Hand-over note after the customer visit

The customer is a pool-care brand that sells only through its own web shop. They want a corded robotic pool cleaner for private pools, and we would build 20,000 a year. Their present machine comes back too often: cracked in the parcel, leaking, or with a worn cable that nobody could change.

What they need:
- It cleans the floor, the walls and the waterline, down to 3 m, and steers on the wall as well as on the floor. Floor speed is at least 0.2 m/s.
- It holds about 1 kg of wet leaves and sand. The owner empties it without tools and without turning it over, and no dirt runs back into the pool.
- Its water drains by itself as it is lifted out.
- Ready to pack, it fits 500 x 450 x 400 mm. It weighs no more than 10.5 kg without its cable.
- People haul it out by hand or by the cable. Either way it must take 400 N.
- Fingers must not reach a running pump, even with the machine open.
- It lies in the sun at up to 55 °C, in chlorinated water or beside it. The electrics are IP68.
- It survives a 0.8 m drop in its carton.
- The cable and the scrubbing surfaces can be changed with ordinary hand tools.

Given: their poolside supply delivers 24 V and 4.5 A (108 W), and trips above that. Their floating cable is 13 mm thick, 6 mm without its jacket, and arrives with its plug fitted.

They sell at about €750, so our build cost should stay under €190.

We have injection presses, rubber presses, welding and assembly lines with leak test tanks. Our regular suppliers do castings, forgings, turned and milled parts, sheet metal, extrusions, blow moulding, foam, springs, motors and circuit boards.

The designer's answer:

**What the machine has to withstand**

The 400 N haul is about four times the dry weight (9.5 kg, 93 N). It can come at the handle or at the cable, so each needs its own path to the frame. At 3 m the water presses with 0.3 bar. On a wall, the only thing that holds the robot up is friction, so its weight in water matters more than its weight on land.

**Staying on the wall**

1. *One upward jet.* A propeller in the middle draws water through two slots in the floor, through the filters and out of the top. The reaction presses the robot on whatever it drives on. Sideways jets could push it along, but would not press it on a wall. I expect about 14 m³/h and a 6 N jet; both are estimates still to be tested.

2. *Two foam floats, 1 litre together, high at the sides.* They leave the robot about 4 N heavier than water. Without them it would be nearly 10 N heavier, about 14 N in all, and a 6 N jet could not hold that at any likely friction. With them and empty baskets the wall must give a friction of 4/6 = 0.67.

**Steering with two motors**

3. *One drive per side.* A single drive motor cannot steer on a wall. One motor for each roller half would need four motors, with two more sets of seals, which the cost aim rules out. So each side has one gearmotor and one toothed belt to both rollers.

4. *Split rollers.* The sides turn at different speeds, so each 88 mm roller is two halves on a fixed 8 mm axle. The split is 35 mm off centre, where the long foam sleeve meets the finned brush. The drive train repeats after half a turn, so one set of tools serves both sides.

5. *Ratio and torque.* The motor gives 56 rpm. With 36 teeth driving 40, the rollers turn at 50 rpm: π x 0.088 x 50/60 = 0.23 m/s. At the rated 1.8 N m a track can push with 1.8 x 40/36 / 0.044 = 45 N. Floor grip comes from only about 10 N of weight and jet, so grip is the limit. The rest is reserve for seals, grit and cable drag.

6. *Belt.* The peak of 4 N m at a 28.6 mm pitch radius is a 140 N belt pull. Each drive pulley runs on its own 6805 ball race on a chassis post, so this pull stays off the motor shaft. A stock HTD 900-5M belt, cut 18 mm wide, needs no tool of its own, unlike a moulded track. It goes on slack. One guide wheel a side then turns on a 2.5 mm eccentric with 36 notches to tighten it.

**Keeping three motors dry**

7. *One sealed box.* The two gearmotors lie crosswise with the upright pump motor between them. They clear it by 126 - 93 - 31 = 2 mm. The box is glass-filled PP with 3.5 mm walls and outside ribs. Sixteen screws close it on a nitrile gasket, and water pressure pushes the cover on. Everything else floods.

8. *Brushed motors and lip seals.* Brushless wet-running motors would avoid shaft seals, but three of them with their electronics do not suit €190. Each shaft instead passes two 3 bar seals with grease between them, in a forged brass carrier. The same carrier fits both kinds of motor, and leads heat to the water.

9. *Current.* Pump 2.5 A, drives 2 x 0.9 A and logic 0.04 A make 4.34 A. The board cuts back the pump at 4.37 A, before the supply trips.

**Dirt in, dirt out**

10. *Two baskets from above.* A bag underneath would mean turning over 9.5 kg. The motor box fills the middle, so a basket stands before and behind it. Each has two pleated panels, 0.20 m² of cloth in all. Water enters by a raised throat with a silicone flap, and the first 0.4 litre of dirt settles below the flaps' seats.

11. *Lids hinged at the noses.* They open 98° and clip under a central bridge. Joints inside the shell are on the suction side, so close laps replace gaskets and save cost.

12. *Drains.* Two rubber valves in the floor are sucked shut in use and open when the robot is lifted.

**Hauling and shipping**

13. *Folding handle.* Upright, the loop reaches 189 + 270 = 459 mm, which is more than the 400 mm of packed height. It therefore folds back through 113°. It is two welded shells, and the weld closes each hub into an eye. I estimate 19 MPa there at 400 N, still to be tested.

14. *Cable anchor.* The cable's collar bears on a gland, whose stand is screwed to the motor box, so a pull misses the bridge. The bridge's ring is wide enough for the finished cable. Gland, lock nut and collar must go on before the plug; the customer has yet to be asked for this.

15. *Corners.* TPU caps take the knocks at the four roller ends.

**How the pieces are made**

At 20,000 a year moulding tools pay.
- ASA for shell, lids, bridge, side covers and handle, which see the sun; mostly 2.5 mm walls with draft.
- ABS for chassis, side frames and roller cores; PP for baskets.
- Glass-filled PP for motor box, anchor, lid hinges and propeller.
- Acetal for pulleys, guide wheels, bushes, eccentrics and handle pivots.
- Pressed rubber for brushes, drain valves and gasket; pressed silicone for intake flaps.
- Roller sleeves sawn from PVA foam tube; intake seals die-cut; floats moulded foam.
- Brass carriers forged, then turned and drilled; steel axles turned; drive pins metal injection moulded.
- Bought: motors, seals, ball races, belts, filter cloth, cable fittings, screws.

**Assembly and service**

1. Press seals into the carriers on the bench, screw on the motors, and fit them to the box with O-rings and lock nuts.
2. Plug in the board. Each lead has a loop, so this is done with the cover still off. Close, leak-test, add the propeller.
3. Fit drain valves and intake seals to the chassis, then motor unit, floats and cable anchor; plug in the lead.
4. Fit drive pins, pulleys, fixed guide wheels and side frames. Slide in the rollers, lay on the belts, set the eccentrics, screw on the side covers.
5. Drop in the baskets. Fit bridge, lids and hinges to the shell, pass the cable through the bridge's ring, lower the shell and screw it on from below. Screw in the gland, add the handle, and test in the tank.

To change the cable: unplug the supply, open the lids, take out four bridge screws, slide the bridge up the cable, and undo the plug and two anchor screws.

**Check against the brief**

- Packed size: met, about 451 x 406 x 330 mm of 500 x 450 x 400, over the folded handle and the cable's bend guard.
- Mass: met at 9.5 kg of 10.5; the pieces add up to about 8.7 kg. That gap can be 8 N in water, so the floats must be sized on a weighed robot.
- Speed: met, 0.23 m/s against 0.2.
- Supply: 4.34 A running and 4.37 A at the board's limit, of 4.5 A. Whether 3% covers the errors of shunt, comparators and trip has to be worked out.
- Walls: to be tested with empty baskets, where the friction margin is thin, but missed on paper with full ones: 0.5 kg of sand adds 3 N in water, (4 + 3)/6 = 1.2. Floats and jet must cover this too, also at the waterline.
- Waterline: missed on paper. Each 0.1 litre that rises out of the water adds 1 N. Half a soaked roller above the surface is about 0.4 litre, which asks for a friction of (4 + 4)/6 = 1.3. To ask for no more than 0.67 there, even with 0.2 litre more float, the jet must reach (2 + 4)/0.67 = 9 N with empty baskets. The same propeller needs about 1.5^1.5 = 1.8 times the power for that, 4.6 A instead of 2.5 A, and the board cuts it back. So larger floats and a wider outlet with its own propeller have to be worked out together, and tried in a pool, before release. The model has neither.
- 3 m and IP68: to be tested.
- 1 kg of debris, and no dirt running back: to be tested. Even 1 kg of sand is 0.5 litre, so some lies on the flaps: the throats must rise, and the filter panels above them become shorter.
- Emptying without tools or turning over: met.
- Self-draining: to be tested, but missed by the baskets. Closed below the flaps' seats, they keep 0.4 litre; their floors need holes with fine mesh.
- 400 N on handle and cable: to be tested.
- Fingers: to be tested, and a weak spot. Vanes 7 to 8 mm apart guard the propeller's side. With 16 mm open between them and the box roof a finger would pass, so they reach down to 3 mm above it. They are only 1.3 mm thick at the foot, so studs on the roof stand between them and keep a finger from spreading them. The test must push as well as reach. The water's way in is about 25 x 180 = 4500 mm², against 3000 mm² at the outlet; what the vanes cost in flow belongs to the jet's test. Taking off the bridge bares the propeller; a switch must then stop the pump, and isn't in the model yet.
- 55 °C, chlorine and the carton drop: to be tested. The CW617N brass of the carriers and their lock nuts can lose its zinc and needs a resistant grade.
- Hand-tool service: met. A roller needs both side covers and belts off, and the belts set again.
- Cost: not costed; quotes must be added up against €190. Brushed motors, two drives, the stock belt, the shared carrier, lap joints and repeated parts serve it.
- Another weak spot: the lid catch strains about 2% at each opening, which is high for ASA. It needs a tongue 1.4 times as long, which halves the strain, and an endurance test.

design.py (build123d, millimetres) builds the pieces and their assembly, and ends with product, the parts list, where each made piece names the folder of its shop programs. Its other words: bodies: what moves as one, the first standing still; joins: how the copies of a body hold; joints: a tree, each at 0 in the pose drawn; stops: copies that meet at the end of a range; couples: gears, screws, belts and cables; rolls: how it runs on the floor; cables: drawn only; order: each copy with the way it comes from, and how far; show: about six seconds of the product at work; along: threaded on before the wire is fixed; limbs: a latch, tab or flap that bends as part of its piece; carries: the load of its use; yearly: how many are made in a year; spec: the ratings, loads, sizes and flows of such a product; drives: what moves each axis. Part 1 of 3:

FILE: design.py
"""Corded robotic pool cleaner: two track drives, a propeller pump and two filter baskets.

x runs across the robot, the front faces -y, z is up. The drive train repeats after half a turn about z.
"""
import functools
from math import acos, asin, atan2, cos, degrees, hypot, pi, radians, sin, sqrt, tan

from build123d import *


WALL, DRAFT = 2.5, 0.7
PILOT, CLEAR = 3.3, 4.5  # holes for 4.2 tapping screws
SMALL_PILOT, SMALL_CLEAR = 2.3, 3.3  # holes for 2.9 tapping screws

# Deck: a barrel about x. Lines on it are (nose, corner x, corner run, side x, corner cut, shoulder x), run along the barrel.
DECK_R, DECK_Z, DECK_HALF = 255, -30, 149
SEAM, SEAM_GAP = 46.25, 0.25
LAP = 0.1  # all inside the shell is the pump's suction side, so its joints are long laps with so little play
BAND_EDGE = (168, 120, 138, 137, 31, 138)
BAND_CREASE = (155, 96, 134, 110, 17, 105)
BAND_TOP = (145, 89, 128, 96, 15, 91)
RIDGE_OUT = (136, 80, 121, 86, 9, 82)
RIDGE_IN = (105, 64, 96, 67, 7, 64)
PANEL_EDGE = (96, 53, 88, 57, 7, 53)
PANEL_FLOOR = (69, 29, 66, 33, 5, 31)
BAND_H, BAND_TOP_H, RIDGE_H, PANEL_H, FLOOR_H = 2.1, 7, 11, 7.5, -1  # heights above the deck
TRIM, TRIM_GAP = 1.85, 0.1
OPENING_INSET, FLANGE_INSET = 6.5, 11
BAND_PEGS, PANEL_PEGS, PEG_D = [(119, -62), (108, -116)], [(22, -52.5)], 3.5
AIR_VENT_X, AIR_VENT = 76, (8, 1)  # reliefs in the lids' edges let the air out at the crests

# Shell
SKIRT_Z, CROWN_Z = 93, 235
SKIRT_PLAN = (192, 164, 157, 166, 50, 166)
CROWN_PLAN = (175, 129, 153, 161, 49, 143)
SHELL_PLEATS = [(0, 148.5, 166, 158, 0.38), (52, 148.5, 166, 146, 0.38), (104, 144, 163, 126, 0.55)]  # y, top x, foot x, foot z, flank slope
NOTCH_X, NOTCH_Y, NOTCH_SIZE, NOTCH_Z = 123, 44.5, (21, 19), 206  # finger notches
NICK_X, NICK_Y, NICK_SIZE = 109, 39.4, (14, 8.8)  # each notch runs on into the flank of the bridge
BRIDGE_SCREW, BRIDGE_SEAT_Z, BRIDGE_GAP, BRIDGE_TAB = (82.5, 50.5), 221.2, 78, (12, 10.6, 3)  # the lids hide these screws
DECK_RIB_Y = 27
SHELL_SCREW, SHELL_SEAT_Z, COLUMN_D = (136, 80), 184, 24  # reached from below through hollow columns, clear of the rollers
NOSE_BAND_H, NOSE_BAND_PROUD, NOSE_PEGS, NOSE_PEG_Z = 29, 7, (-60, 60), 138
OUTLET_D, DUCT_D, DUCT_Z = 62, 66, 197  # the duct ends halfway down the blades, whose tips draw water round its lip
FENCE_Z, FENCE_R, FENCE_VANE, FENCE_VANES, FENCE_STUD = 168.5, 37, (5.5, 1.3), 24, (4, 5.8, 6)  # the vanes end 3 mm above the motor box, whose studs keep their feet apart
GRILLE_D, GRILLE_Z, VANES = 67, 224, 15
GLAND_X, GLAND_Z, GLAND_THREAD, GLAND_NUT, GLAND_RING = -60, 236.5, 20, 24, 36.6  # M20 x 1.5
LIP_Z = 198.5  # lower edge of the bridge, which the lid catches hook under

# Lid hinges
HINGE_Y, HINGE_Z, HINGE_R, HINGE_W, HINGE_DEPTH, HINGE_SKIN, HINGE_FACE = -163, 153, 31.5, 60, 8.4, 2.7, 1.5
HINGE_FOOT_Z, HINGE_EAR, HINGE_HEEL_Y, HINGE_SCREW = 172.5, 3.8, -139, (35, -127)
HINGE_PIN_D, HINGE_PIN_L, HINGE_PIN_X = 4, 22, 18
TOWER, TOWER_SIZE, TOWER_Z = (43, 161), (22, 22), 150.8
LID_OPEN = 98

# Handle: its own y runs from the pivot to the grip
PIVOT_Z, HANDLE_LEAN, HANDLE_FOLDED = 189, 48, 113
HANDLE_PATH = [(178, 0), (179, 80), (177, 158), (163, 199), (110, 247), (62, 247), (0, 247)]
HANDLE_L = HANDLE_PATH[-1][1]
HUB_D, HUB_IN, HUB_OUT, JOURNAL_D, COLLAR_BLEND = 41, 165, 192, 26, 3
PIVOT_SEAT_X, PIVOT_END_X, FRICTION_CORD, FRICTION_GAP = 181, 189, 2.5, 2
COLLAR_KEYS, COLLAR_KEY, DOG_H, STOP_RIB, GATE_FLAT = (0, 55, 125), 2.4, 3, 4.8, 17.2
CAP_WINDOW_X, CAP_WINDOW = 175, (7, 3)
STEP_IN, STEP_W, STEP_H, STEP_PLAY, STEP_FROM, DIRECTOR = 1, 1, 2, 0.1, 24, 0.5  # the welded step joint and its energy director
HUB_STEP_L = 24  # the same joint closes the tail of each hub
HANDLE_DRAINS, HANDLE_DRAIN_D = [(178.4, 27), (178.5, 38), (80, 238), (30, 239)], 6
HANDLE_VENTS, HANDLE_VENT = (-55, -25, 25, 55), (2.8, 13)

# Side covers
ROLLER_Y, ROLLER_Z = 156, 44
ARCH_R, ARCH_Z, TIP_R, SILL_Z = 158, 7, 33, 20
COVER_CREASE_X, COVER_EDGE_X, COVER_FACE_X, COVER_BEVEL = 187, 185, 203, 0.7
COVER_PLEATS, PLEAT_PITCH = [0.126, 0.138, 0.185], 52  # lean of each valley, from the middle outward
RIDGE_LEAN = 0.05
UPPER_SCREW, UPPER_SEAT_X = (115, 98), 190
LOWER_SCREW, LOWER_SEAT_X = (92, 50), 193
CAP_RADII, CAP_SPAN, CAP_AIM, CAP_RIBS, CAP_RIB_H = (9.5, 27), 132, -20, 9, 3.6
CAP_T, CAP_PEG_R, CAP_PEG_AIM, CAP_PEG_D, CAP_SEAT = 2.6, 20, 35, 4, 1.6

# Rollers
ROLLER_D, ROLLER_HALF, SPLIT_X, SHORT_FOAM_L = 88, 158, -35, 40
CORE_D, CORE_BORE, AXLE_D, AXLE_L = 56, 51.6, 8, 390
FOAM_BORE, BRUSH_BORE = CORE_D - 4, CORE_D - 1.6  # foam and brush are stretched on
FIN_ROWS, FIN_PITCH, FIN_GAP, BRUSH_D = 16, 43, 4, 61
BRUSH_PEGS, BRUSH_PEG_D, BRUSH_PEG_AIM = (-87, -135), 4, 152
MAT_SEAM, MAT_SLOTS, MAT_SLOT = -3.5, (-74, -130), (8, 2)  # the seam beside the pegs, and the two slots in it
CORE_KEYS, KEY_SLOT, PLUG_L, FLOOD_R, FLOOD_D = 4, 2, 15, 18.5, 7

# Track: a stock HTD 900-5M belt
BELT_PITCH, BELT_X, BELT_W = 5, 164.5, 18
TOOTH_H, TOOTH_R, PITCH_LINE, BELT_BACK = 2.06, 1.49, 0.57, 1.74
ROLLER_TEETH, DRIVE_TEETH, BELT_TEETH = 40, 36, 180
DRIVE_Z, GUIDE_Y, GUIDE_Z, GUIDE_D = 115, 58, 101.4, 44
# One guide wheel a side runs on an eccentric. It stands as it goes in, at its slack end, and takes up 6.2 mm of belt in steps of 0.6 or less
THROW, THROW_AIM, NOTCHES, NOTCH_DEPTH, ECCENTRIC_SEAT, ECCENTRIC_STEP, ECCENTRIC_FOOT = 2.5, -120, 36, 0.7, 3.2, 0.7, (23.4, 8)
BEARING_X, BEARING_BORE, BEARING_D, BEARING_W = 170, 25, 37, 7  # 6805
RACE_SEAT, BEAD = BEARING_D - 0.09, 0.4  # each wheel grips its race, and a bead snaps over it
PIN_AF, PIN_X, PIN_L = 13, 144, 40

# Chassis
FLOOR_Z, FLOOR_T, SIDE_X, SIDE_T = 14, 3, 157, 3.8
TUB = [(107, FLOOR_Z), (109, 64), (122, SKIRT_Z), (122.1, SKIRT_Z + FLOOR_T)]
INTAKE_Y, INTAKE = 79.5, (140, 18)
DRAIN_X, DRAIN_D = 108, 40
FRAME_X, FRAME_T, FRAME_Z, FRAME_SCREW, FRAME_SEAT_X = 184.8, 3, (28, 64), (64, 46), 170
UPSTAND, GUIDE_TOP, BASKET_PLAY = 8, 88, 0.4
# Each side wall has a low grid of ribs behind the wheels, a deep chord above and below them, and two ribs inside
GRID_T, GRID_H, GRID_YS, GRID_ZS = 2.2, 5.5, (-69, -47, -11, 0, 11, 47, 69), (95, 108)
CHORD_H, CHORD_Z, CHORD_INSET = 18, 66.5, 10
INNER_RIB, INNER_RIB_T, INNER_RIB_TOP = (150, 14), 4, 152

# Motor unit
BOX_Z, BOX_TOP, BOX_ROOM, BOX_WALL = 46, 165.5, (267, 72.8), 3.5
BOX_RIBS, BOX_RIB = range(-110, 111, 22), (3.6, 9)  # 3 m of water bends the ribbed walls 0.4 mm, at 11 MPa
FLANGE, FLANGE_T, BOX_COVER_T = (298, 106), 3.5, 4.4
GASKET, GASKET_CORD = (275, 80.6, 11), 2.6
FLANGE_SCREWS = [(x, y) for x in BOX_RIBS[::2] for y in (-47.5, 47.5)] + [(x, y) for x in (-143.5, 143.5) for y in (-24, 24)]
BOX_MOUNT = (141, 46)
GEAR_FACE_X, GEAR_D, GEAR_L, GEAR_PCD, GEAR_FLAT_L = 126, 42, 93, 35, 9.5
PUMP_D, PUMP_L, PUMP_PCD, FACE_TAP, SPIGOT_D, SPIGOT_L = 63, 90, 45, 10, 25, 2  # both motors have the usual 25 x 2 spigot
SHAFT_D, SEAL_D, SEAL_W = 8, 16, 7  # DIN 3760 seal 8 x 16 x 7, in a 16 H8 bore
# Each motor is screwed to a brass carrier that holds its two seals; the carrier's neck goes through the wall like a bulkhead fitting
CARRIER_D, CARRIER_AF, CARRIER_T, CARRIER_L, CARRIER_DRAFT = 57, 46, 5, 17.5, 3
RECESS_L, SEAL_FLOOR, SHAFT_HOLE, COUNTERSINK, SEAL_LEAD, NECK_CHAMFER = 2.2, 16.3, 9, 9.2, (0.4, 1.1), 1
NECK_D, NECK_PITCH, NECK_THREAD_Z, NECK_NUT, NECK_NUT_Z = 25, 1.5, 11, (32, 5), 12  # M25 x 1.5
NECK_CORD, NECK_GLAND, NECK_GLAND_Z, NECK_BOSS = 2, 28.1, 8, 35  # the O-ring is squeezed 22%
DRIVE_KEY_T, DRIVE_KEY_PLAY = 2.6, 0.9  # at the foot of the keys that take the gearmotors' torque
PUMP_FACE_Z = BOX_TOP - BOX_WALL - CARRIER_T
PROPELLER_Z, PROPELLER_D, PROPELLER_PITCH, PROPELLER_HUB, PROPELLER_BORE, BLADES, BLADE_SPAN = 188, 64.4, 39, (14, 16), 13, 3, 92
BLADE_CAMBER, BLADE_EDGE, BLADE_ROUND = 1.1, 0.55, 0.35  # a blade's hollow, the share of its thickness that is left at both edges, and their rounding
BOARD, BOARD_R, BOARD_HOLE, BOARD_Z, BOARD_SCREW = (170, 60, 1.6), 3, 3.2, 55, (68, 25)
PLUGS = {"supply": (-74, 7), "pump": (56, -19), "left motor": (-42, 2), "right motor": (42, 2), "left encoder": (-46, 22), "right encoder": (46, 22)}
SOCKET, LEAD_D = (-101, -20), 6  # the lead is the cable without its floating jacket
ANCHOR_D, ANCHOR_Z, ANCHOR_SCREW_Y, ANCHOR_EAR, ANCHOR_TOP_T, ANCHOR_SLOT_AIM = 32, 176, 25.5, (14, 4), 3.5, 145
DESICCANT, DESICCANT_X = (27, 58, 8.9), -22  # shut in under the board, clear of its pins

# Two floats high up at the sides leave the robot about 4 N heavier than the water it displaces, on an even keel
FLOAT_X, FLOAT_Z, FLOAT_L, FLOAT_ARCH = (114, 152.6), (118, 203), 230, 86

# Filter baskets. Each row: z, half length, inner y, outer y
BASKET_ROWS, BASKET_WALL, BASKET_R = [(21.5, 105, 59, 100), (180, 107, 57.3, 118)], 2, 3
THROAT, THROAT_Y, THROAT_Z, THROAT_SLOT, THROAT_SLOT_Y = (140, 28.2), 74.9, 72, (138.4, 16), 80.2  # the dirt settles round and below its mouth
INTAKE_SEAL, INTAKE_SEAL_R, INTAKE_BEAD = (154, 38, 4), 6, 1.7  # the basket's bead squeezes the foam by 30%
FLAP, FLAP_Y, FLAP_HOLE, FLAP_PEGS, FLAP_PEG_Y = (144, 30, 2.5), 76, 3.2, (-60, -20, 20, 60), 65
FLAP_HINGE_Y, FLAP_WEB, FLAP_LIFT = 71.5, (3, 0.7), 70
FILTER, FILTER_WALL, FILTER_Z, FILTER_RIB_X = (205, 98, 9.4), 3, 78, 92
PLEATS, PLEAT_DEPTH, CLOTH = 40, 8, 0.5
WINDOW, WINDOW_BAR, WINDOW_GRID = (35, 42), 4, (5, 2)
LUG, HOOK_W, HOOK_BARB, GRIP, GRIP_Z = (12, 1.4, 14), 16, 0.8, (92, 14), 203

X, Y, Z = Vector(1, 0, 0), Vector(0, 1, 0), Vector(0, 0, 1)
CUT, KEEP = Mode.SUBTRACT, Mode.INTERSECT
BOTH = (1, -1)
FOOT = (Align.CENTER, Align.CENTER, Align.MIN)


# ---------------------------------------------------------------- features

def lean(length, draft=DRAFT):
    return length * tan(radians(draft))


def polar(r, angle):
    return r * cos(radians(angle)), r * sin(radians(angle))


def hexagon(af):
    return [polar(af / sqrt(3), 60 * k) for k in range(6)]


def quarters(x, y):
    return [(a * x, b * y) for a in BOTH for b in BOTH]


def post(at, way, d, length, draft=DRAFT):
    """A boss, or the pin that cores a hole: d across at its root, narrowing along way."""
    plane = Plane(at, z_dir=way)
    return Solid.make_cone(d / 2, d / 2 - lean(length, draft), length, plane) if draft else Solid.make_cylinder(d / 2, length, plane)


def slab(xs, ys, zs):
    return Solid.make_box(*(abs(b - a) for a, b in (xs, ys, zs)), Plane((min(xs), min(ys), min(zs))))


def outline(points, plane=Plane.XZ):
    with BuildSketch(plane) as sketch:
        Polygon(*points, align=None)
    return sketch.sketch


def mirrored(points):
    """A closed outline from its right half."""
    return [*points, *((-x, y) for x, y in reversed(points))]


def pad(at, way, size, length, r=0, draft=DRAFT):
    """A drafted block or pocket, size wide at its root; its first size lies along x (along y if it points along x)."""
    plane = Plane(at, x_dir=Y if abs(Vector(way).X) > 0.5 else X, z_dir=way)
    wires = []
    for run in (0, length):
        less = lean(run, draft)
        wire = Wire.make_rect(size[0] - 2 * less, size[1] - 2 * less)
        wires.append(plane.offset(run) * (wire.fillet_2d(r - less, wire.vertices()) if r else wire))
    return Solid.make_loft(wires, ruled=True)


def tapered(wide, narrow, z0, z1):
    """A drafted prism between two outlines of as many corners."""
    return Solid.make_loft([Wire.make_polygon([(*p, z) for p in points]) for points, z in ((wide, z0), (narrow, z1))], ruled=True)


def fair(control, steps=3):
    """Points on the cubic B-spline of a control polygon."""
    k = [Vector(*p) for p in control]
    k = [k[0] * 2 - k[1], *k, k[-1] * 2 - k[-2]]
    runs = [(i, j / steps) for i in range(len(control) - 1) for j in range(steps)] + [(len(control) - 2, 1)]
    return [(k[i] * (1 - t) ** 3 + k[i + 1] * (3 * t ** 3 - 6 * t * t + 4) + k[i + 2] * (-3 * t ** 3 + 3 * t * t + 3 * t + 1) + k[i + 3] * t ** 3) / 6 for i, t in runs]


def normals(line):
    """Unit normals to the right of a plane line."""
    ways = [(line[min(i + 1, len(line) - 1)] - line[max(i - 1, 0)]).normalized() for i in range(len(line))]
    return [Vector(w.Y, -w.X) for w in ways]


def horseshoe(row, end, inset=0):
    """A U-shaped line from +x round the nose to -x, as (x, run from the robot's middle)."""
    nose, cx, run, side, cut, shoulder = row
    bow = lambda x: (x, nose - (nose - run) * (x / cx) ** 2)
    half = [(side, end), ((shoulder + 3 * side) / 4, (run - cut + end) / 2), (shoulder, run - cut), (cx, run), bow(cx - cut), bow((cx - cut) / 2)]
    line = fair([*half, (0, nose), *((-x, y) for x, y in reversed(half))])
    return [p - n * inset for p, n in zip(line, [X, *normals(line)[1:-1], -X])]


def spline(points):
    return Edge.make_spline(points, parameters=list(range(len(points))))


def skinned(lines, filled=False):
    """A solid ruled between neighbouring lines. Their ends lie in planes; filled closes the first and last line, both flat, across the middle."""
    edges = [spline(line) for line in lines]
    faces = [Face.make_surface_from_curves(a, b) for a, b in zip(edges, edges[1:] + edges[:1 - filled])]
    starts, ends = [line[0] for line in lines], [line[-1] for line in lines]
    if filled:
        faces += [Face(Wire([edges[i], Edge.make_line(ends[i], starts[i])])) for i in (0, -1)]
    faces += [Face(Wire.make_polygon(cap)) for cap in ([starts + ends[::-1]] if filled else [starts, ends])]
    solid = Solid(Shell(faces))
    return solid if solid.volume > 0 else Solid(solid.wrapped.Reversed())


# ---------------------------------------------------------------- skin

DECK_AXIS = Axis((0, 0, DECK_Z), X)


def deck_z(y, h=0):
    return DECK_Z + sqrt((DECK_R + h) ** 2 - y * y)


def barrel(section):
    """All that lies under a half section (x, height above the deck), swept about the deck's axis."""
    points = mirrored([*((x, -DECK_R - h) for x, h in section), (section[-1][0], 0)])
    return Solid.revolve(Face(Wire.make_polygon([(x, 0, DECK_Z + r) for x, r in points])), 360, DECK_AXIS)


def under_deck(h):
    return barrel([(250, h)])


def lid_line(row, h, inset=0, drop=0, flat=False):
    """A line of the front lid, h above the deck and then lowered by drop."""
    r = DECK_R + h
    line = [Vector(p.X, -r * sin(p.Y / DECK_R), DECK_Z + r * cos(p.Y / DECK_R) - drop) for p in horseshoe(row, DECK_R * asin(SEAM / r), inset)]
    end, nose = line[0], line[len(line) // 2]
    return [Vector(p.X, p.Y, end.Z + (nose.Z - end.Z) * (p.Y - end.Y) / (nose.Y - end.Y)) for p in line] if flat else line


def ridge_lines(depth):
    """The inner and outer edge of the lid's ridge."""
    return [lid_line(row, RIDGE_H - depth) for row in (RIDGE_IN, RIDGE_OUT)]


def wall_line(zs, inset=0):
    """Points of the shell's front wall, each at its own height."""
    low, high = horseshoe(SKIRT_PLAN, SEAM, inset), horseshoe(CROWN_PLAN, SEAM, inset)
    line = [a + (b - a) * ((z - SKIRT_Z) / (CROWN_Z - SKIRT_Z)) for a, b, z in zip(low, high, zs)]
    return [Vector(p.X, -p.Y, z) for p, z in zip(line, zs)]


def wall_wire(z, inset):
    front = wall_line([z] * 99, inset)
    back = [Vector(-p.X, -p.Y, p.Z) for p in front]
    return Wire([spline(front), Edge.make_line(front[-1], back[0]), spline(back), Edge.make_line(back[-1], front[0])])


@functools.cache
def walls(inset):
    return Solid.make_loft([wall_wire(z, inset) for z in (SKIRT_Z - 10, CROWN_Z)], ruled=True)


@functools.cache
def hull(inset):
    """The shell's outer body, or the same made smaller by inset."""
    with BuildPart() as body:
        add(walls(inset))
        add(barrel([(DECK_HALF - 0.42 * inset, -inset), (DECK_HALF + 26 - 0.42 * inset, -27 - inset)]), mode=KEEP)
        grooves = []
        for y, top_x, foot_x, foot_z, slope in SHELL_PLEATS:
            top, foot = Vector(top_x - 1.1 * inset, y, deck_z(y)), Vector(foot_x - 1.1 * inset, y, foot_z)
            start = foot - (top - foot) * 0.3
            vee = Face(Wire.make_polygon([start, start + Vector(24, 24 / slope), start + Vector(24, -24 / slope)]))
            groove = Solid.extrude(vee, (top - foot) * 1.7)
            grooves += [groove, groove.mirror(Plane.XZ)] if y else [groove]
        add([copy for groove in grooves for copy in (groove, groove.mirror(Plane.YZ))], mode=CUT)
    return body.part


def arch(x, inset=0):
    """The side cover's outline at x: a crown, two round tips about the roller axes and a raised sill."""
    rise = ROLLER_Z - ARCH_Z
    up = degrees(atan2(rise, ROLLER_Y) + acos((ARCH_R - TIP_R) / hypot(rise, ROLLER_Y)))
    on = lambda y, z, r, angle: (y + polar(r - inset, angle)[0], z + polar(r - inset, angle)[1])
    shoulder, *tip = on(0, ARCH_Z, ARCH_R, up), *(on(ROLLER_Y, ROLLER_Z, TIP_R, a) for a in (up, 0, -106))
    sill = (tip[2][0] - (SILL_Z + inset - tip[2][1]) / tan(radians(16)), SILL_Z + inset)
    right, left = ([(x, s * y, z) for y, z in (shoulder, *tip, sill)] for s in BOTH)
    edges = [Edge.make_three_point_arc(left[0], (x, 0, ARCH_Z + ARCH_R - inset), right[0])]
    edges += [Edge.make_line(*right[:2]), Edge.make_three_point_arc(*right[1:4]), Edge.make_line(*right[3:]), Edge.make_line(right[4], left[4])]
    edges += [Edge.make_line(left[4], left[3]), Edge.make_three_point_arc(*left[3:0:-1]), Edge.make_line(left[1], left[0])]
    return Wire(edges)


def under_shell(rise=0):
    """What lies below the shell's edge: the skirts, and the arches that the side covers hide."""
    return Solid.extrude(Face(arch(-260, 7 - rise)), X * 520).fuse(slab((-260, 260), (-280, 280), (0, SKIRT_Z + rise)))


PIVOT_KEY = HANDLE_FOLDED / 2  # the pivot pins' keys and stop lugs point to the middle of the handle's swing


def lid_room(inset):
    """The front lid's opening in the deck, so far inside the edge of its band."""
    edge = [Vector(p.X, p.Y, 150) for p in lid_line(BAND_EDGE, 0, inset)]
    ends = [p + Y * SEAM_GAP for p in (edge[-1], edge[0])]
    return Solid.extrude(Face(Wire([spline(edge), *Wire.make_polygon([edge[-1], *ends, edge[0]], close=False).edges()])), Z * 90)


def notch(a, b, wall, draft):
    """A finger notch and its nick toward the bridge, both made larger by wall."""
    return [pad((a * x, b * y, NOTCH_Z - wall), Z, [s + 2 * wall for s in size], 26, 1.5 + wall, draft) for x, y, size in ((NOTCH_X, NOTCH_Y, NOTCH_SIZE), (NICK_X, NICK_Y, NICK_SIZE))]


def collar_blend():
    """The hollow blend round the top of the right handle collar, which dies out where the wall comes up to the hub."""
    def on_wall(r, angle, out):
        y, z = polar(r, angle)
        hits = hull(0).find_intersection_points(Axis((0, y, PIVOT_Z + z), X))
        return Vector(max(point.X for point, _ in hits) + out, y, PIVOT_Z + z)

    r, sections = HUB_D / 2 - 0.1, []
    for angle in range(22, 159, 8):
        size = COLLAR_BLEND * (0.2 + 0.8 * sin(radians((angle - 22) * 180 / 136)) ** 0.5)
        sections.append([on_wall(r - 0.4, angle, 1.6 * size), on_wall(r + 0.2 * size, angle, 0.25 * size), on_wall(r + size, angle, -0.4), on_wall(r - 0.4, angle, -1.1)])
    return skinned([list(line) for line in zip(*sections)])


def make_shell():
    opening, flange_room = lid_room(OPENING_INSET), lid_room(FLANGE_INSET - 0.4) - under_deck(-2.8)
    cups, hanging, seats, collars, holes = [], [], [], [], []
    for a, b in quarters(1, 1):
        # Finger notches: closed cups, whose rims reach up to the lids
        cups.append((Part() + notch(a, b, 2.1, -1) & under_deck(-0.1)) - (flange_room if b < 0 else flange_room.mirror(Plane.XZ)))
        holes += notch(a, b, 0, -1.5)
        # Seats for the bridge, and ribs that carry the deck from them to the side walls
        seat = Vector(a * BRIDGE_SCREW[0], b * BRIDGE_SCREW[1], BRIDGE_SEAT_Z)
        seats += [post(seat, -Z, 7, 10), pad(seat - Y * b * 3, -Z, (7.6, 7), 3, 0, 0)]
        holes.append(post(seat, -Z, SMALL_PILOT + 0.08, 8.5, 0.55))
        hanging.append(pad((a * (BRIDGE_SCREW[0] + 49.5), b * DECK_RIB_Y, FLOAT_Z[1]), Z, (100, 1.4), 24, 0, -0.55))
        # Screw bosses, each tied to the side wall, and saddles for the hinge pins
        boss, pin_y = Vector(a * SHELL_SCREW[0], b * SHELL_SCREW[1], SHELL_SEAT_Z), -b * HINGE_Y
        saddle = pad((a * (HINGE_W / 2 + 1.5), pin_y - b * 2.5, TOWER_Z), Z, (2, 19), 28, 0, -DRAFT)
        stop = pad((a * (HINGE_PIN_X + HINGE_PIN_L + 1.6), pin_y, TOWER_Z), Z, (2.4, 14), 26, 0, -DRAFT)
        slot = post((a * (HINGE_W / 2 - 1), pin_y, HINGE_Z), X * a, HINGE_PIN_D + 0.2, 6, 0), pad((a * (HINGE_W / 2 + 1.4), pin_y, HINGE_Z), -Z, (6, HINGE_PIN_D + 0.2), 3, 0, -3)
        hanging += [post(boss, Z, 8.4, 32, -0.55), pad(boss + Vector(a * 15, 0, 1), Z, (24, 1.4), 30, 0, -0.55), saddle.cut(*slot), stop]
        holes.append(post(boss, Z, PILOT + 0.1, 25, 0.5))
    for s in BOTH:
        seats.append(pad((s * BRIDGE_SCREW[0], 0, BRIDGE_SEAT_Z - 9), Z, (1.6, 2 * BRIDGE_SCREW[1]), 14, 0, -DRAFT) & under_deck(-WALL / 2))
        # Handle collars: the hub rubs on the outer ring, and the pivot pin's dogs lie between the keys
        face, way = Vector(s * HUB_IN, 0, PIVOT_Z), X * s
        rings = [post(face, -way, d, 17, -DRAFT) - post(face, -way, d - 4.4, 17) for d in (HUB_D - 0.4, JOURNAL_D - 0.4)]
        keys = [pad(face - way * 0.3, -way, (COLLAR_KEY, JOURNAL_D - 2.5), 16, 0, -DRAFT).rotate(Axis(face, X), s * angle - PIVOT_KEY) for angle in COLLAR_KEYS]
        hub = post(face, -way, 8.8, 17, -DRAFT).fuse(*keys, *rings)
        collars.append(hub)
        holes += [post(face, -way, PILOT, 14, 0), *(post(face, -way, JOURNAL_D - 4, DOG_H + 0.3, 0) - hub).solids()]
        # Holes for the nose bands' pegs
        holes += [post((x, s * 170, NOSE_PEG_Z), Y * s, PEG_D + 0.2, 30, 0) for x in NOSE_PEGS]
    openings = [opening, opening.mirror(Plane.XZ)]
    with BuildPart() as shell:
        add(hull(0))
        add(hull(WALL), mode=CUT)
        # Lower edge, and the openings for both lids, joined under the bridge
        add([under_shell(), *openings, slab((-BRIDGE_GAP, BRIDGE_GAP), (-60, 60), (200, 240))], mode=CUT)
        add(cups)
        add([*(rib & hull(WALL / 2) for rib in hanging), *seats, *(Part(collars) - hull(WALL / 2)).solids()])
        add([collar_blend(), collar_blend().mirror(Plane.YZ)])
        add(holes, mode=CUT)
    return shell.part


def nose_band_lines(section):
    """Lines that follow the deck's front edge; section says how far each lies down from the edge and out from the wall."""
    edge = [170] * 99
    for _ in range(12):
        edge = [deck_z(p.Y) for p in wall_line(edge)]
    lines = [wall_line([z - down for z in edge], -proud)[3:-3] for down, proud in section]
    # Both ends run out in one plane, behind the place where the band is cut off
    for line in lines:
        line[0].Y = line[-1].Y = -85
    return lines


def behind_nose_band():
    """What the band's slanted ends leave free."""
    return Solid.extrude(outline([(-107, 205), (-139, 160), (-139, 90), (-60, 90), (-60, 230), (-107, 230)], Plane.YZ.offset(-200)).face(), X * 400)


def make_nose_band():
    outside = [(0.2, TRIM_GAP), (0.5, 1.1), (4, 4.8), (NOSE_BAND_H - 8, NOSE_BAND_PROUD), (NOSE_BAND_H, 1.1), (NOSE_BAND_H, TRIM_GAP)]
    inside = [(NOSE_BAND_H - 2.8, TRIM_GAP), (NOSE_BAND_H - 9, NOSE_BAND_PROUD - WALL), (5.5, 4.9 - WALL), (2.8, TRIM_GAP)]
    with BuildPart() as band:
        add(skinned(nose_band_lines(outside + inside)))
        add(behind_nose_band(), mode=CUT)
        add([post((x, -197, NOSE_PEG_Z), Y, PEG_D, 20, 0) & walls(-4.6) for x in NOSE_PEGS])
    return band.part


BRIDGE_SECTION = [(PANEL_FLOOR[3], FLOOR_H), (PANEL_EDGE[3], PANEL_H), (RIDGE_IN[3], RIDGE_H), (RIDGE_OUT[3], RIDGE_H), (BAND_TOP[3], BAND_TOP_H), (BAND_CREASE[3], BAND_H - 0.5)]


def under_bridge(depth, beyond=()):
    return barrel([(x, h - depth) for x, h in BRIDGE_SECTION] + list(beyond))


def make_bridge():
    half = SEAM - SEAM_GAP
    with BuildPart() as bridge:
        add(under_bridge(0) - under_bridge(WALL, [(120, -WALL)]))
        add(slab((-120, 120), (-half, half), (190, 250)), mode=KEEP)
        add(under_deck(0.02) - slab((-BRIDGE_GAP, BRIDGE_GAP), (-60, 60), (190, 250)), mode=CUT)
        # Lips that stiffen the span and take the lid catches, the pump duct, and screw tabs that lie under the lids
        lips = [pad((0, s * (half - 1.15), 236), -Z, (2 * BRIDGE_GAP - 2, 2.3), 236 - LIP_Z, 0, 0.55) for s in BOTH]
        legs = [pad((a * BRIDGE_SCREW[0], b * (half - 1.45), 236), -Z, (BRIDGE_TAB[0] + 3, 2.88), 236 - BRIDGE_SEAT_Z, 0, 0.55) for a, b in quarters(1, 1)]
        duct = post((0, 0, DUCT_Z), Z, DUCT_D + 4.2, 52, -DRAFT)
        duct += [at * pad((0, 0, FENCE_Z), Z, FENCE_VANE, 66, 0, -0.55) for at in PolarLocations(FENCE_R, FENCE_VANES, 180 / FENCE_VANES)]
        add([feature & under_bridge(WALL / 2) for feature in (*lips, *(leg - under_deck(0.02) for leg in legs), duct)])
        # The finger notches nick its four corners
        for a, b in quarters(1, 1):
            nick = lambda wall: pad((a * (NICK_X + 3), b * (NICK_Y + 3), 215), Z, [s + 6.5 + 2 * wall for s in NICK_SIZE], 20, 1.5 + wall, -1.5)
            add((nick(1.8) & under_bridge(0.6) & slab((-120, 120), (-half, half), (190, 250))) - under_deck(0.02))
            add(nick(0), mode=CUT)
        add([pad((x, y, BRIDGE_SEAT_Z), Z, BRIDGE_TAB[:2], BRIDGE_TAB[2], 0, 0) for x, y in quarters(BRIDGE_SCREW[0], BRIDGE_SCREW[1] - 0.8)])
        add([post((x, y, BRIDGE_SEAT_Z), Z, SMALL_CLEAR, BRIDGE_TAB[2], 0) for x, y in quarters(*BRIDGE_SCREW)], mode=CUT)
        add(post((0, 0, DUCT_Z), Z, DUCT_D, 52) & slab((-40, 40), (-40, 40), (170, GRILLE_Z - 3.8)), mode=CUT)
        # Flat seat of the grille
        add(post((0, 0, GRILLE_Z - 3.8), Z, GRILLE_D, 3.8, 1))
        add([post((0, 0, GRILLE_Z), Z, GRILLE_D + 1, 4, -10), post((0, 0, GRILLE_Z - 5), Z, OUTLET_D, 6, 0)], mode=CUT)
        # Cable entry: an open ring round the cable anchor, wide enough for the plug, the gland and the swivel
        top = Vector(GLAND_X, 0, GLAND_Z)
        ring = post(top, -Z, GLAND_RING, 16, -1)
        add(ring.fillet(1, [ring.edges().sort_by(Axis.Z)[-1]]) - under_bridge(WALL / 2))
        add(post(top, -Z, ANCHOR_D + 0.5, 16, -1), mode=CUT)
    return bridge.part


def make_grille():
    rim, bore = GRILLE_D / 2, OUTLET_D / 2 - 0.1
    with BuildPart() as grille:
        # Rim, skirt and the bead that snaps under the bridge
        revolve(outline([(bore - 0.4, 2.5), (rim - 0.4, 2.5), (rim, 0), (bore, 0), (bore, -3.9), (bore + 0.55, -3.9), (bore + 0.55, -4.4), (bore - 0.3, -7), (bore - 1.7, -7), (bore - 1.5, 0.5)]), Axis.Z)
        revolve(outline([(0, 2.5), (4.4, 2.5), (4.6, -3), (2.5, -3), (2.4, 0.5), (0, 0.5)]), Axis.Z)
        sweep_line = [(4, 0), (16, 42), (bore - 0.7, 66)]
        sections = []
        for z, half in ((-3, 0.8), (2.4, 0.6)):
            sides = [[(*polar(r, a + s * degrees(half / r) * 1.25), z) for r, a in sweep_line] for s in BOTH]
            sections.append(Wire([Edge.make_three_point_arc(*sides[0]), Edge.make_line(sides[0][2], sides[1][2]), Edge.make_three_point_arc(*sides[1][::-1]), Edge.make_line(sides[1][0], sides[0][0])]))
        with PolarLocations(0, VANES):
            add(Solid.make_loft(sections, ruled=True))
    return grille.part


def under_lid(trimmed, bare):
    """All that lies under the front lid's skin, at one depth where band and panel lie and at another along the ridge."""
    apron = (215, 185, 205, 185, 30, 185)
    lines = [lid_line(PANEL_FLOOR, FLOOR_H - trimmed, flat=True), lid_line(PANEL_EDGE, PANEL_H - trimmed, 0.8), *ridge_lines(bare),
             lid_line(BAND_TOP, BAND_TOP_H - trimmed, -0.8), lid_line(BAND_CREASE, BAND_H - trimmed), lid_line(BAND_EDGE, BAND_H - trimmed, -4), lid_line(apron, BAND_H - trimmed)]
    return skinned([*lines, [Vector(p.X, p.Y, 100) for p in lines[-1]]], filled=True)


SUNK = TRIM + TRIM_GAP  # how far the lid steps down under band and panel
CATCH_W, CATCH_BARB, CATCH_RAMP, CATCH_BEND = 24, 2.65, 30, 9


def make_lid():
    deep = SUNK + WALL
    with BuildPart() as lid:
        add(skinned([
            lid_line(PANEL_FLOOR, FLOOR_H - SUNK, flat=True), lid_line(PANEL_EDGE, PANEL_H, 0.1, SUNK * 1.08), lid_line(PANEL_EDGE, PANEL_H, -0.2), *ridge_lines(0),
            lid_line(BAND_TOP, BAND_TOP_H, 0.2), lid_line(BAND_TOP, BAND_TOP_H, -0.1, SUNK * 1.2), lid_line(BAND_CREASE, BAND_H - SUNK),
            lid_line(BAND_EDGE, BAND_H - SUNK, FLANGE_INSET), lid_line(BAND_EDGE, BAND_H - SUNK, FLANGE_INSET, WALL + 0.3), lid_line(BAND_CREASE, BAND_H - deep),
            lid_line(BAND_TOP, BAND_TOP_H - deep), *ridge_lines(WALL + 0.3)[::-1], lid_line(PANEL_EDGE, PANEL_H - deep + 0.2), lid_line(PANEL_FLOOR, FLOOR_H - deep, flat=True)], filled=True))
        # Bosses for the hinge. Ribs run from their heels over the basket's grip, which they hold down, and a cross rib ties them
        seat, cross_y = HINGE_FOOT_Z + HINGE_EAR / 2, -117
        bosses = [post((s * HINGE_SCREW[0], HINGE_SCREW[1], seat), Z, 8, 34, -0.55) for s in BOTH]
        ribs = [pad((s * HINGE_SCREW[0], (HINGE_SCREW[1] + y) / 2, z), Z, (1.6, abs(HINGE_SCREW[1] - y)), 34, 0, -0.55)
                for s in BOTH for y, z in ((HINGE_HEEL_Y, seat), (cross_y, seat + 16), (-62, GRIP_Z + 0.2))]
        ribs.append(pad((0, cross_y, seat + 15), Z, (190, 1.4), 30, 0, -0.55))
        add([feature & under_lid(SUNK + WALL / 2, WALL / 2) for feature in (*bosses, *ribs)])
        add([post((s * HINGE_SCREW[0], HINGE_SCREW[1], HINGE_FOOT_Z), Z, PILOT + 0.15, 28, 0.55) for s in BOTH], mode=CUT)
        # Catch: a pull of 30 to 40 N at the finger notches cams it open
        root, hook = deck_z(SEAM, FLOOR_H - SUNK) - 1.5, LIP_Z + 0.1
        tip = hook - lean(CATCH_BARB - 0.15, CATCH_RAMP)
        tongue = [(-SEAM - 2, root), (-SEAM - 0.05, root), (-SEAM + 0.15, hook), (-SEAM + CATCH_BARB, tip), (-SEAM + CATCH_BARB, tip - 0.7), (-SEAM - 0.5, tip - 5), (-SEAM - 1.5, tip - 5)]
        extrude(outline(tongue, Plane.YZ), CATCH_W / 2, both=True)
        add([post((s * x, y, 180), Z, PEG_D + 0.2, 60, 0) for x, y in BAND_PEGS + PANEL_PEGS for s in BOTH], mode=CUT)
        add([pad((s * AIR_VENT_X, -SEAM, 224), Z, (AIR_VENT[0], 2 * AIR_VENT[1]), 10, 0, 0) for s in BOTH], mode=CUT)
    return lid.part


def trim_pegs(places, h):
    return [post((s * x, y, deck_z(y, h - 0.9)), -Z, PEG_D, 5.5, 0) for x, y in places for s in BOTH]


def make_lid_band():
    with BuildPart() as band:
        add(skinned([lid_line(BAND_TOP, BAND_TOP_H, -0.1), lid_line(BAND_CREASE, BAND_H), lid_line(BAND_EDGE, BAND_H, 0.9), lid_line(BAND_EDGE, BAND_H - 0.9),
                     lid_line(BAND_EDGE, LAP, 0.05), lid_line(BAND_CREASE, BAND_H - TRIM), lid_line(BAND_TOP, BAND_TOP_H, -0.3, TRIM * 1.2)]))
        add([peg & under_deck(BAND_H - 0.6) for peg in trim_pegs(BAND_PEGS, BAND_H)])
    return band.part


def make_lid_panel():
    with BuildPart() as panel:
        add(skinned([lid_line(PANEL_FLOOR, FLOOR_H, flat=True), lid_line(PANEL_EDGE, PANEL_H, 0.1), lid_line(PANEL_EDGE, PANEL_H, 0.3, TRIM * 1.08),
                     lid_line(PANEL_FLOOR, FLOOR_H - TRIM, flat=True)], filled=True))
        add(trim_pegs(PANEL_PEGS, FLOOR_H - 0.3))
    return panel.part


def handle_bow(y):
    """How far the arms bow forward of the line from pivot to grip."""
    f = y / HANDLE_L
    return f * (1 - f) * (76 + 25 * f)


def handle_seam(y):
    """The seam of the two shells: flat through the hubs, then along the middle of the arms."""
    f = min(max((y - 21) / 42, 0), 1)
    return handle_bow(y) * f * f * (3 - 2 * f)


def behind_seam(side, rise=0):
    """All that lies on the far side of the seam from the shell on that side."""
    points = [Vector(-240, y, handle_seam(y) + side * rise) for y in range(21, 312, 7)]
    corners = [points[-1], Vector(-240, points[-1].Y, -side * 90), Vector(-240, -60, -side * 90), Vector(-240, -60, side * rise), points[0]]
    seam = Edge.make_spline(points, tangents=[Y, points[-1] - points[-2]])
    return Solid.extrude(Face(Wire([seam, *Wire.make_polygon(corners, close=False).edges()])), X * 480)


HANDLE_LINE = fair([*HANDLE_PATH, *((-x, y) for x, y in HANDLE_PATH[-2::-1])], 4)
HANDLE_STATIONS = list(zip(HANDLE_LINE, [X, *normals(HANDLE_LINE)[1:-1], -X]))


def handle_size(y):
    """The bar grows from 15 x 30 at the hubs to 46 x 43 at the grip."""
    f = y / HANDLE_L
    return 15 + 8 * f + 23 * f ** 5, 30 + 13 * f


def handle_bar(side, inset):
    """One half of the chamfered bar, drawn past the seam."""
    lines = []
    for p, n in HANDLE_STATIONS:
        wide, thick = handle_size(p.Y)
        edge, top = wide / 2 - inset, thick / 2 - inset
        row = [(edge + 0.2, None), (edge - 0.3, top - 3 - 4 * p.Y / HANDLE_L + 0.4 * inset), (edge - 0.16 * wide + 0.3 * inset, top)]
        points = []
        for across, up in mirrored(row):
            q = p + n * across
            z = handle_seam(q.Y) - side * (2 + inset) if up is None else handle_bow(q.Y) + side * up + 0.1 * across * n.Y
            points.append(Vector(q.X, q.Y, z))
        lines.append(points)
    return skinned([list(line) for line in zip(*lines)])


def along_seam(section, play=0):
    """Strips along both walls of the bar and the tails of both hubs; section says how deep each corner lies in the wall, and how high over the seam."""
    def line(wall, depth, up):
        places = [p + n * (wall * (handle_size(p.Y)[0] / 2 - depth)) for p, n in HANDLE_STATIONS]
        return [Vector(q.X, q.Y, handle_seam(q.Y) + up) for q in places]
    bar = [skinned([line(wall, *corner) for corner in section]) & slab((-240, 240), (STEP_FROM, 300), (-60, 60)) for wall in BOTH]
    tail = Solid.extrude(outline([(depth - HUB_D / 2, up) for depth, up in section], Plane.YZ.offset(-HUB_OUT)).face(), X * 2 * HUB_OUT)
    return bar + [tail & pad((s * (HUB_IN + HUB_OUT) / 2, 0, -STEP_H), Z, (HUB_STEP_L + 2 * play, HUB_D), 3 * STEP_H) for s in BOTH]


def handle_vent(x, wall=0, draft=1):
    """A slot in the far wall of the grip, from the seam up."""
    y = HANDLE_L + handle_size(HANDLE_L)[0] / 2 - 1
    return pad((x, y, handle_seam(y) - 4), Z, (HANDLE_VENT[0] + 2 * wall, 8 + 2 * wall), HANDLE_VENT[1] + 4 + wall, 0, draft)


def handle_shell(side):
    def disc(d, x0, x1):
        """A length of the hub's barrel, its ends drafted toward the crown."""
        ends = outline([(x0 - lean(4), -4 * side), (x1 + lean(4), -4 * side), (x1 - lean(24), 24 * side), (x0 + lean(24), 24 * side)])
        return Solid.make_cylinder(d / 2, x1 - x0 + 2, Plane((x0 - 1, 0, 0), x_dir=-Z * side, z_dir=X)) & Solid.extrude(ends.face().moved(Pos(Y=-30)), Y * 60)

    bore, rim = HUB_D - 2 * WALL, (HUB_OUT - 1, 0, 0)
    pair = lambda *shapes: [copy for shape in shapes for copy in (shape, shape.mirror(Plane.YZ))]
    with BuildPart() as shell:
        add(handle_bar(side, 0))
        add(pair(disc(HUB_D, HUB_IN, HUB_OUT)))
        add(pair(post(rim, X, HUB_D + 4, 2, 0) - post(rim, X, HUB_D + 0.1, 2, 45)), mode=CUT)
        # Bulkheads part the bar from the hubs, each of which has one bearing rib
        room = handle_bar(side, WALL).fuse(*pair(disc(bore, HUB_IN + WALL, HUB_OUT + 1)))
        ribs = [pad((0, HUB_D / 2 - 0.8, -8 * side), Z * side, (400, 1.8), 40, 0, -DRAFT), *pair(pad((PIVOT_SEAT_X - 1.2, 0, -8 * side), Z * side, (2, HUB_D - 1.5), 40, 0, -DRAFT))]
        add([room.cut(*ribs), *pair(post((HUB_IN - 1, 0, 0), X, JOURNAL_D + 0.3, 20, 0))], mode=CUT)
        # Stop ribs
        add(pair(pad((PIVOT_END_X - 2.6, 0, side * (bore / 2 + 1)), -Z * side, (6.2, STOP_RIB + 0.1), 3.9)))
        add(behind_seam(side), mode=CUT)
        # A step joint locates the shells for the ultrasonic weld, which makes each hub a closed eye. The bar floods and drains, so that its setting leaves the trim alone
        if side > 0:
            near, floor = STEP_IN - STEP_PLAY, STEP_H + 2 * STEP_PLAY
            add([*along_seam([(near - 0.05, -1.5), (near + 0.05, floor), (WALL + 1, floor), (WALL + 1.1, -1.5)], STEP_PLAY), *map(handle_vent, HANDLE_VENTS)], mode=CUT)
        else:
            near, far = STEP_IN, STEP_IN + STEP_W
            add(along_seam([(near - 0.05, -1.5), (near + 0.05, STEP_H), (near + STEP_W / 2, STEP_H + DIRECTOR), (far - 0.05, STEP_H), (far + 0.05, -1.5)]))
            add(pair(*(post((x, y, handle_seam(y) - 4), -Z, HANDLE_DRAIN_D, 24, 0) for x, y in HANDLE_DRAINS)), mode=CUT)
    return shell.part


def make_handle_front():
    return handle_shell(1)


def make_handle_back():
    return handle_shell(-1)


def cover_body(inset):
    """The side cover's outer body, or its room."""
    far = COVER_FACE_X + 2
    slant = inset * (hypot(1, COVER_BEVEL) - COVER_BEVEL)
    rows = [(158 - inset, inset - lean(29 + inset)), (COVER_CREASE_X - slant, inset), (far - inset, inset + (far - inset - COVER_CREASE_X + slant) / COVER_BEVEL)]
    body = Solid.make_loft([arch(x, k) for x, k in rows], ruled=True)
    zigzags = []
    for z in (26, 170):
        face = lambda slope: COVER_FACE_X - 1.05 * inset - slope * (z - ROLLER_Z)
        half = [(face(slope), (i + k / 2) * PLEAT_PITCH) for i, valley in enumerate(COVER_PLEATS) for k, slope in enumerate((valley, RIDGE_LEAN))]
        half += [(face(RIDGE_LEAN), 200), (230, 200)]
        zigzags.append([*half, *((x, -y) for x, y in half[:0:-1])])
    return body - tapered(*zigzags, 26, 170)


def inboard_of_cover(shift=0):
    """What lies behind the cover's edge: it meets the shell along the top, and steps out to clear the belt."""
    edge = [(163.2, 180), (166.4, 94.5), (170, 93), (183, 84), (COVER_EDGE_X, 80), (COVER_EDGE_X, -40)]
    return Solid.extrude(outline([(100, 220), (163.2 + shift, 220), *((x + shift, z + shift) for x, z in edge), (100, -40)], Plane.XZ.offset(240)).face(), Y * 480)


def cap_sector(r0, r1, span, z0, z1):
    """A sector about the roller axis, in the corner cap's coordinates."""
    return Solid.revolve(Face(Wire.make_polygon([(r0, 0, z0), (r1, 0, z0), (r1, 0, z1), (r0, 0, z1)])), span, Axis.Z).rotate(Axis.Z, -span / 2)


def cap_height(r, depth=0):
    """The corner cap's crown at r, or what lies depth behind it."""
    inner, outer = CAP_RADII
    edge = (TIP_R - outer) * COVER_BEVEL
    return edge + (13.8 - edge) * (outer - r) / (outer - inner) - depth


def cap_band(grow, depth, top=None, draft=0):
    """The cap's outline made larger by grow, from depth behind its crown up to the crown, or up to top."""
    (inner, outer), span = CAP_RADII, CAP_SPAN + 2 * degrees(grow / CAP_PEG_R)
    low = [(r, cap_height(r, depth)) for r in (inner - grow, outer + grow)]
    high = [(r + s * lean(top - z, draft), top) if top else (r, z + depth) for (r, z), s in zip(low[::-1], BOTH)]
    return Solid.revolve(outline(low + high).face(), span, Axis.Z).rotate(Axis.Z, -span / 2)


CAP_PEGS = [polar(CAP_PEG_R, s * CAP_PEG_AIM) for s in BOTH]


def on_side(x, y, z, turn=0):
    """A place on the right side: local z points outward, and local x lies turn degrees above +y."""
    return Plane((x, y, z), x_dir=(0, *polar(1, turn)), z_dir=X).location


CAP_PLACES = [on_side(COVER_CREASE_X, ROLLER_Y, ROLLER_Z, CAP_AIM), on_side(COVER_CREASE_X, -ROLLER_Y, ROLLER_Z, 180 - CAP_AIM)]
COVER_SCREWS = [(UPPER_SEAT_X, *UPPER_SCREW), (LOWER_SEAT_X, *LOWER_SCREW), (AXLE_L / 2, ROLLER_Y, ROLLER_Z)]

def make_side_cover():
    with BuildPart() as cover:
        add(cover_body(0))
        add([cover_body(WALL), inboard_of_cover()], mode=CUT)
        inside = []
        for s in BOTH:
            # Screw wells; those at the tips are sockets for the axles
            inside += [post((x - 3.5 * (y == ROLLER_Y), s * y, z), X, 12, 14, -DRAFT) for x, y, z in COVER_SCREWS]
        # Spigot that backs the fixed guide wheel's bearing
        at = (BEARING_X + BEARING_W + 0.2, -GUIDE_Y, GUIDE_Z)
        inside.append(post(at, X, BEARING_BORE + 3.4, 26, -DRAFT) - post(at, X, BEARING_BORE + 0.4, 26))
        # Thrust ring for the drive pulley
        at = (PIN_X + PIN_L + 3, 0, DRIVE_Z)
        inside.append(post(at, X, 16, 14, -DRAFT) - post(at, X, 12.6, 14))
        # Floors of the corner caps' pockets
        floor = cap_band(1.8, CAP_T + 2.4, 20).fuse(*(post((*peg, CAP_SEAT), Z, CAP_PEG_D + 3.4, 4) for peg in CAP_PEGS))
        add([feature & cover_body(WALL / 2) for feature in (*inside, *(place * floor for place in CAP_PLACES))])
        for s in BOTH:
            for x, y, z in COVER_SCREWS:
                add([post((x + WALL, s * y, z), X, 8.4, 14, -1), post((x - 1, s * y, z), X, CLEAR, 4, 0)], mode=CUT)
            add(post((AXLE_L / 2, s * ROLLER_Y, ROLLER_Z), -X, AXLE_D + 0.2, 4, -4), mode=CUT)
        pocket = cap_band(0.1, CAP_T, 20, 2).fuse(*(post((*peg, 0), Z, CAP_PEG_D + 0.1, 10, 0) for peg in CAP_PEGS))
        add([place * pocket for place in CAP_PLACES], mode=CUT)
    return cover.part


def make_corner_cap():
    (inner, outer), r = CAP_RADII, CAP_PEG_D / 2
    peg = outline([(0, CAP_SEAT + 5.5), (r, CAP_SEAT + 5.2), (r, CAP_SEAT), (r + 0.6, CAP_SEAT), (r + 0.6, CAP_SEAT - 0.6), (r - 0.7, CAP_SEAT - 2.8), (0, CAP_SEAT - 2.8)])
    with BuildPart() as cap:
        # The bumper bears on the floor of its pocket, and two barbed pegs keep it there
        add(cap_band(0, CAP_T))
        with Locations(CAP_PEGS):
            add(Solid.revolve(peg.face(), 360, Axis.Z))
        rib = outline([(x, cap_height(x) + h) for x, h in ((outer - 0.5, -0.8), (inner + 0.5, -0.8), (inner + 0.5, 1.3), (outer - 5, CAP_RIB_H), (outer - 0.5, CAP_RIB_H - 0.8))])
        step = CAP_SPAN / CAP_RIBS
        with PolarLocations(0, CAP_RIBS, -CAP_SPAN / 2 + step * 0.2, CAP_SPAN):
            add(Solid.revolve(rib.face(), step * 0.6, Axis.Z))
    return cap.part


def make_pivot_pin():
    r, flange, end = JOURNAL_D / 2, PIVOT_SEAT_X + FRICTION_GAP - HUB_IN, PIVOT_END_X - HUB_IN
    half = 90 - HANDLE_FOLDED / 2
    lug = cap_sector(r - 1, r + 4.7, 2 * half, flange, end).cut(cap_sector(r, r + 3.2, 26, flange + 2.4, end), *(slab((0, 30), (-STOP_RIB / 2, STOP_RIB / 2), (0, 30)).rotate(Axis.Z, s * half) for s in BOTH))
    with BuildPart() as pin:
        revolve(outline([(CLEAR / 2, 0), (4.7, 0), (4.8, -DOG_H), (10.05, -DOG_H), (10.35, 0.4 - DOG_H), (10.4, 0), (r - 0.5, 0), (r - 0.2, 0.5), (r, flange), (r + 1.8, flange), (r + 1.8, flange + 2.4), (r, flange + 2.4), (r - 0.05, end),
                         (11.2, end), (10.8, end - 0.6), (10.45, 2.8), (CLEAR / 2, 2.8)]), Axis.Z)
        # Six dogs take the handle's torque into the shell's collar
        add([pad((0, 0, 0), -Z, (JOURNAL_D, COLLAR_KEY + 0.3), DOG_H + 1, 0, -1).rotate(Axis.Z, angle) for angle in COLLAR_KEYS], mode=CUT)
        middles = [(a + b) / 2 for a, b in zip(COLLAR_KEYS, (*COLLAR_KEYS[1:], 180))]
        add([post((*polar(s * 7.8, angle), -DOG_H), Z, 2.4, DOG_H + 0.5, 1) for angle in middles for s in BOTH], mode=CUT)
        # Windows for the cap's barbs
        add([pad((0, s * 9, CAP_WINDOW_X - HUB_IN), Y * s, CAP_WINDOW, 6, 0, -2) for s in BOTH], mode=CUT)
        # Lugs that meet the hub's ribs at both ends of the swing; a flat keeps the gate's stub clear of the hub
        with PolarLocations(0, 2):
            add(lug - slab((GATE_FLAT, 30), (-6, 6), (0, 30)))
    return pin.part


def make_pivot_cap():
    r, seat, hook = HUB_D / 2 - WALL - 0.5, PIVOT_END_X - HUB_OUT, CAP_WINDOW_X + CAP_WINDOW[1] / 2 - 0.1 - HUB_OUT
    finger = CAP_WINDOW[0] / 2 - 0.5
    with BuildPart() as cap:
        with BuildSketch(Plane.XZ):
            with BuildLine():
                ThreePointArc((0, 1.3), (r / 2, 1.05), (r - 1, 0.4))
                Polyline((r - 1, 0.4), (r - 0.05, -0.4), (r, -1.6), (11.8, -1.6), (11.8, seat), (10.65, seat), (10.45, hook), (11.2, hook - 0.2), (11.2, hook - 0.8),
                         (10.2, hook - 2.7), (9.25, hook - 2.7), (9, -1.1), (0, -0.9), (0, 1.3))
            make_face()
        revolve(axis=Axis.Z)
        # The skirt ends in two fingers, whose barbs snap into the pivot pin
        add([slab((s * finger, s * r), (-r, r), (hook - 3, seat - 3)) for s in BOTH], mode=CUT)
    return cap.part


def make_lid_hinge():
    """A swan neck that carries the lid clear of the deck: two skins, joined at half width."""
    foot, screw_y, heel_y = HINGE_FOOT_Z - HINGE_Z, HINGE_SCREW[1] - HINGE_Y, HINGE_HEEL_Y - HINGE_Y
    half = HINGE_W / 2

    def neck(inset, start, top, z, bevel):
        """The neck's outline made narrower by inset, from start along the arm, where its outer corner is bevelled, up to the height top."""
        near, far, inside, out = HINGE_FACE - inset, HINGE_FACE - HINGE_DEPTH + inset, HINGE_R + inset, HINGE_R + HINGE_DEPTH - inset
        arm = lambda along, across: Vector(along, across, z).rotate(Axis.Z, -45)
        arcs = [[arm(sqrt(r * r - across ** 2), across), Vector(r, 0, z), Vector(sqrt(r * r - top * top), top, z)] for r, across in ((out, far), (inside, near))]
        rest = Wire.make_polygon([arcs[1][0], arm(start, near), arm(start, far + bevel), arm(start + 2.5 * bevel, far), arcs[0][0]], close=False)
        return Wire([Edge.make_three_point_arc(*arcs[0]), Edge.make_line(arcs[0][2], arcs[1][2]), Edge.make_three_point_arc(*arcs[1][::-1]), *rest.edges()])

    with BuildPart() as hinge:
        add(Solid.make_loft([neck(k := lean(abs(z), 0.55), k, foot - k, z, 2.6) for z in (-half, 0, half)], ruled=True))
        add([post((0, 0, 0), Z * s, HINGE_PIN_D + 5.4, half, 0.55) for s in BOTH])
        # The foot's ears stand clear of the neck, so that a driver reaches their screws
        add([pad(((heel_y + screw_y + 4.6) / 2, foot, 0), Z * s, (screw_y + 5.4 - heel_y, HINGE_EAR + 2 * lean(HINGE_SCREW[0], 0.55)), HINGE_SCREW[0] + 5, 0, 0.55) for s in BOTH])
        for s in BOTH:
            add(Solid.make_loft([neck(HINGE_SKIN - (k := lean(z, 0.55)), 4 - k, foot - 2.5 + k, s * z, 1.2) for z in (1.2, half + 1)], ruled=True), mode=CUT)
            add([post((0, 0, s * HINGE_PIN_X), Z * s, HINGE_PIN_D + 0.04, half, -0.55), post((0, 0, s * HINGE_PIN_X), -Z * s, HINGE_PIN_D - 1, HINGE_PIN_X - 1.2, 0.55),
                 post((screw_y, foot + 3, s * HINGE_SCREW[0]), -Y, CLEAR, 6, 0)], mode=CUT)
    return hinge.part


# ---------------------------------------------------------------- chassis

SHELF_Z = SKIRT_Z + FLOOR_T
SIDE_POSTS = [(0, DRIVE_Z), (GUIDE_Y, GUIDE_Z), (-GUIDE_Y, GUIDE_Z)]
SIDES = ENDS = [Location(), Rot(0, 0, 180)]  # right then left; front then rear
ECCENTRIC = on_side(BEARING_X, GUIDE_Y, GUIDE_Z, THROW_AIM)
POST_D = BEARING_BORE + 3.5


def tub(inset, reach, top):
    """The chassis' section from end wall to end wall, drawn out to reach on both sides."""
    half = [(TUB[0][0] - inset, FLOOR_Z + inset), *((y - inset, z + inset / 5) for y, z in TUB[1:-1]), (TUB[-1][0] - inset, top)]
    return Solid.extrude(outline(mirrored(half), Plane.YZ.offset(-reach)).face(), X * 2 * reach)


def between_sides(inset):
    low = SIDE_X - inset
    return Solid.extrude(outline(mirrored([(low, FLOOR_Z), (low + lean(200, 0.55), FLOOR_Z + 200)]), Plane.XZ.offset(260)).face(), Y * 520)


def face_teeth():
    """The ring of teeth under the eccentric's flange, in its coordinates."""
    tooth = outline([(-NOTCH_DEPTH - 0.3, 0.3), (NOTCH_DEPTH + 0.3, 0.3), (0, -NOTCH_DEPTH)], Plane.YZ.offset(ECCENTRIC_FOOT[0] / 2 - 0.5)).face()
    return [Pos(THROW, 0, -ECCENTRIC_SEAT) * Solid.extrude(tooth, X * 3.4).rotate(Axis.Z, 360 * k / NOTCHES) for k in range(NOTCHES)]


def column(x, y, inset=0):
    """A hollow column under one of the shell's bosses."""
    return post((x, y, FLOOR_Z), Z, COLUMN_D - 2 * inset, SHELL_SEAT_Z - FLOOR_Z - 1.2 * inset)


def basket_guides():
    """Two corner guides and four ribs, which hold the front basket upright and back its outer wall."""
    floor, (_, half, near, _) = FLOOR_Z + FLOOR_T, BASKET_ROWS[0]
    guides = [pad((s * (half - 5), -near - 7, floor), Z, (17.2, 21.2), GUIDE_TOP - floor, 1.6, 0.55) for s in BOTH]
    guides += [pad((s * k * (WINDOW[0] + WINDOW_BAR), -110, floor), Z, (2.6, 24), GUIDE_TOP - floor, 0, 0.55) & tub(FLOOR_T / 2, 200, SHELF_Z) for s in BOTH for k in (0.5, 2.5)]
    y, *size = basket_size(GUIDE_TOP - 3, BASKET_PLAY - 0.1)
    room = [basket_body(BASKET_PLAY, floor - 1), pad((0, y, GUIDE_TOP - 3), Z, size, 4, BASKET_R, -22)]
    return [guide.cut(*room) for guide in guides]
